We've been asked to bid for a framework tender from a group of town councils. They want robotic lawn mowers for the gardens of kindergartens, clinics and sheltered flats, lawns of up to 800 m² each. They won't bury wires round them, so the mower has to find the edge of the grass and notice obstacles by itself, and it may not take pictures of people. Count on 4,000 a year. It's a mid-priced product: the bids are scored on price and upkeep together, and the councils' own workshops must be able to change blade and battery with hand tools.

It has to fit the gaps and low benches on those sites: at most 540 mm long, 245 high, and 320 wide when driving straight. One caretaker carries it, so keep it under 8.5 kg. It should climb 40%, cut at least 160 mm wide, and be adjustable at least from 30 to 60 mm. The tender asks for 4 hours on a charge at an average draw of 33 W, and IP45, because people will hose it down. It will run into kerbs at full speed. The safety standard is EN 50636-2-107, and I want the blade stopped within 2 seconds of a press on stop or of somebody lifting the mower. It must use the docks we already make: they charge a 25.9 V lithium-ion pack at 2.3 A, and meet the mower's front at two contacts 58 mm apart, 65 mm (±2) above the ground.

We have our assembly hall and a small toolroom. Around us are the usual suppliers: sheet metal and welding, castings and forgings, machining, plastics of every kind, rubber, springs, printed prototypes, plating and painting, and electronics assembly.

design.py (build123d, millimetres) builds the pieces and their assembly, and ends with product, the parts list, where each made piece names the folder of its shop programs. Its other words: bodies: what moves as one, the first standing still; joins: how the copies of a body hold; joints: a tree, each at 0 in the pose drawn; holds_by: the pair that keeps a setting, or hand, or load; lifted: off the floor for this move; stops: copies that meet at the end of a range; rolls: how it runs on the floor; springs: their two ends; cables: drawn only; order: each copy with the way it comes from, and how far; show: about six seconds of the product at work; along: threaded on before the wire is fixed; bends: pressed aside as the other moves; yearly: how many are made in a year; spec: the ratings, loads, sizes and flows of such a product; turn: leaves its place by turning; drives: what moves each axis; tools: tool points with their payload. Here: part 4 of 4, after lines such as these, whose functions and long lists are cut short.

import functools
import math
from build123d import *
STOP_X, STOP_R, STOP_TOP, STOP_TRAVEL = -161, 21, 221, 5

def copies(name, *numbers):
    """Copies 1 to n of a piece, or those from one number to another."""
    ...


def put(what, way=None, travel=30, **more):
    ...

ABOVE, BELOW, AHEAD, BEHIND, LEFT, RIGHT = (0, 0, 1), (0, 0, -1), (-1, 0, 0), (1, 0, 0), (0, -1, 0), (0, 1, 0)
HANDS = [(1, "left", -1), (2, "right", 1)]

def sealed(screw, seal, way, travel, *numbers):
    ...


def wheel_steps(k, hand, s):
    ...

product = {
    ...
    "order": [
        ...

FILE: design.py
        {"group": "lid", "steps": [
            put("Lid-1"), put(copies("Cover sleeve", 6), ABOVE, 30), put("Pod gasket-1", ABOVE, 25),
            {"group": "pod", "steps": [
                put("Pod-1"), put(copies("Rain pin", 2), ABOVE, 12), put(copies("Light pipe", 3), ABOVE, 15), put("Keypad-1", ABOVE, 5),
                put("Stop spring-1", ABOVE, 20), {"group": "stop button", "steps": [put("Stop button-1"), put(copies("Stop magnet", 2), BELOW, 20)]}, put("@stop button", ABOVE, 30),
                put("Stop washer-1", BELOW, 20), put("Stop screw-1", BELOW, 25),
                {"group": "keypad board", "steps": [put("Keypad board-1"), put("Signal socket-3", BELOW, 5), put("Signal plug-3", BEHIND, 8)]},
                put("@keypad board", BELOW, 20), put(copies("Keypad board screw", 4), BELOW, 30)]},
            put("@pod", ABOVE, 25), put(copies("Pod screw", 4), BELOW, 60)]},
        put("@lid", ABOVE, 50), *sealed("Lid screw", "Lid screw seal", ABOVE, 55, 8), put("Cover-1", ABOVE, 55),
        put("Guard-1", BELOW, 85), put(copies("Guard screw", 4), BELOW, 90), put("Shield-1", BELOW, 30),
        *[put(copies(name, 4), BELOW, 40) for name in ("Compression limiter", "Shield lock washer", "Shield screw")],
        put("Blade-1", BELOW, 15), put("Lower mount-1", BELOW, 15), put("Blade washer-1", BELOW, 15), put("Lock washer-1", BELOW, 15),
        put("Blade bolt-1", BELOW, 30), *wheel_steps(*HANDS[0]), *wheel_steps(*HANDS[1]),
    ],
    "show": [
        {"move": {"cutting height": 180}, "seconds": 1},
        {"move": {"roll": 300, "blade": -2880}, "seconds": 2, "steady": True},
        {"move": {"left wheel": -120, "right wheel": 120, "left swivel.turn": 70, "right swivel.turn": 70, "blade": -4320}, "seconds": 1, "steady": True},
        {"move": {"roll": 500, "left swivel.turn": 0, "right swivel.turn": 0, "blade": -6480}, "seconds": 1.5, "steady": True},
        {"move": {"stop": STOP_TRAVEL}, "seconds": 0.5},
    ],
    "spec": {"size": [488, 288, 221], "grams": 7500, "volts": 25.9, "watts": 33, "ip": 45, "run_hours": 4},
}
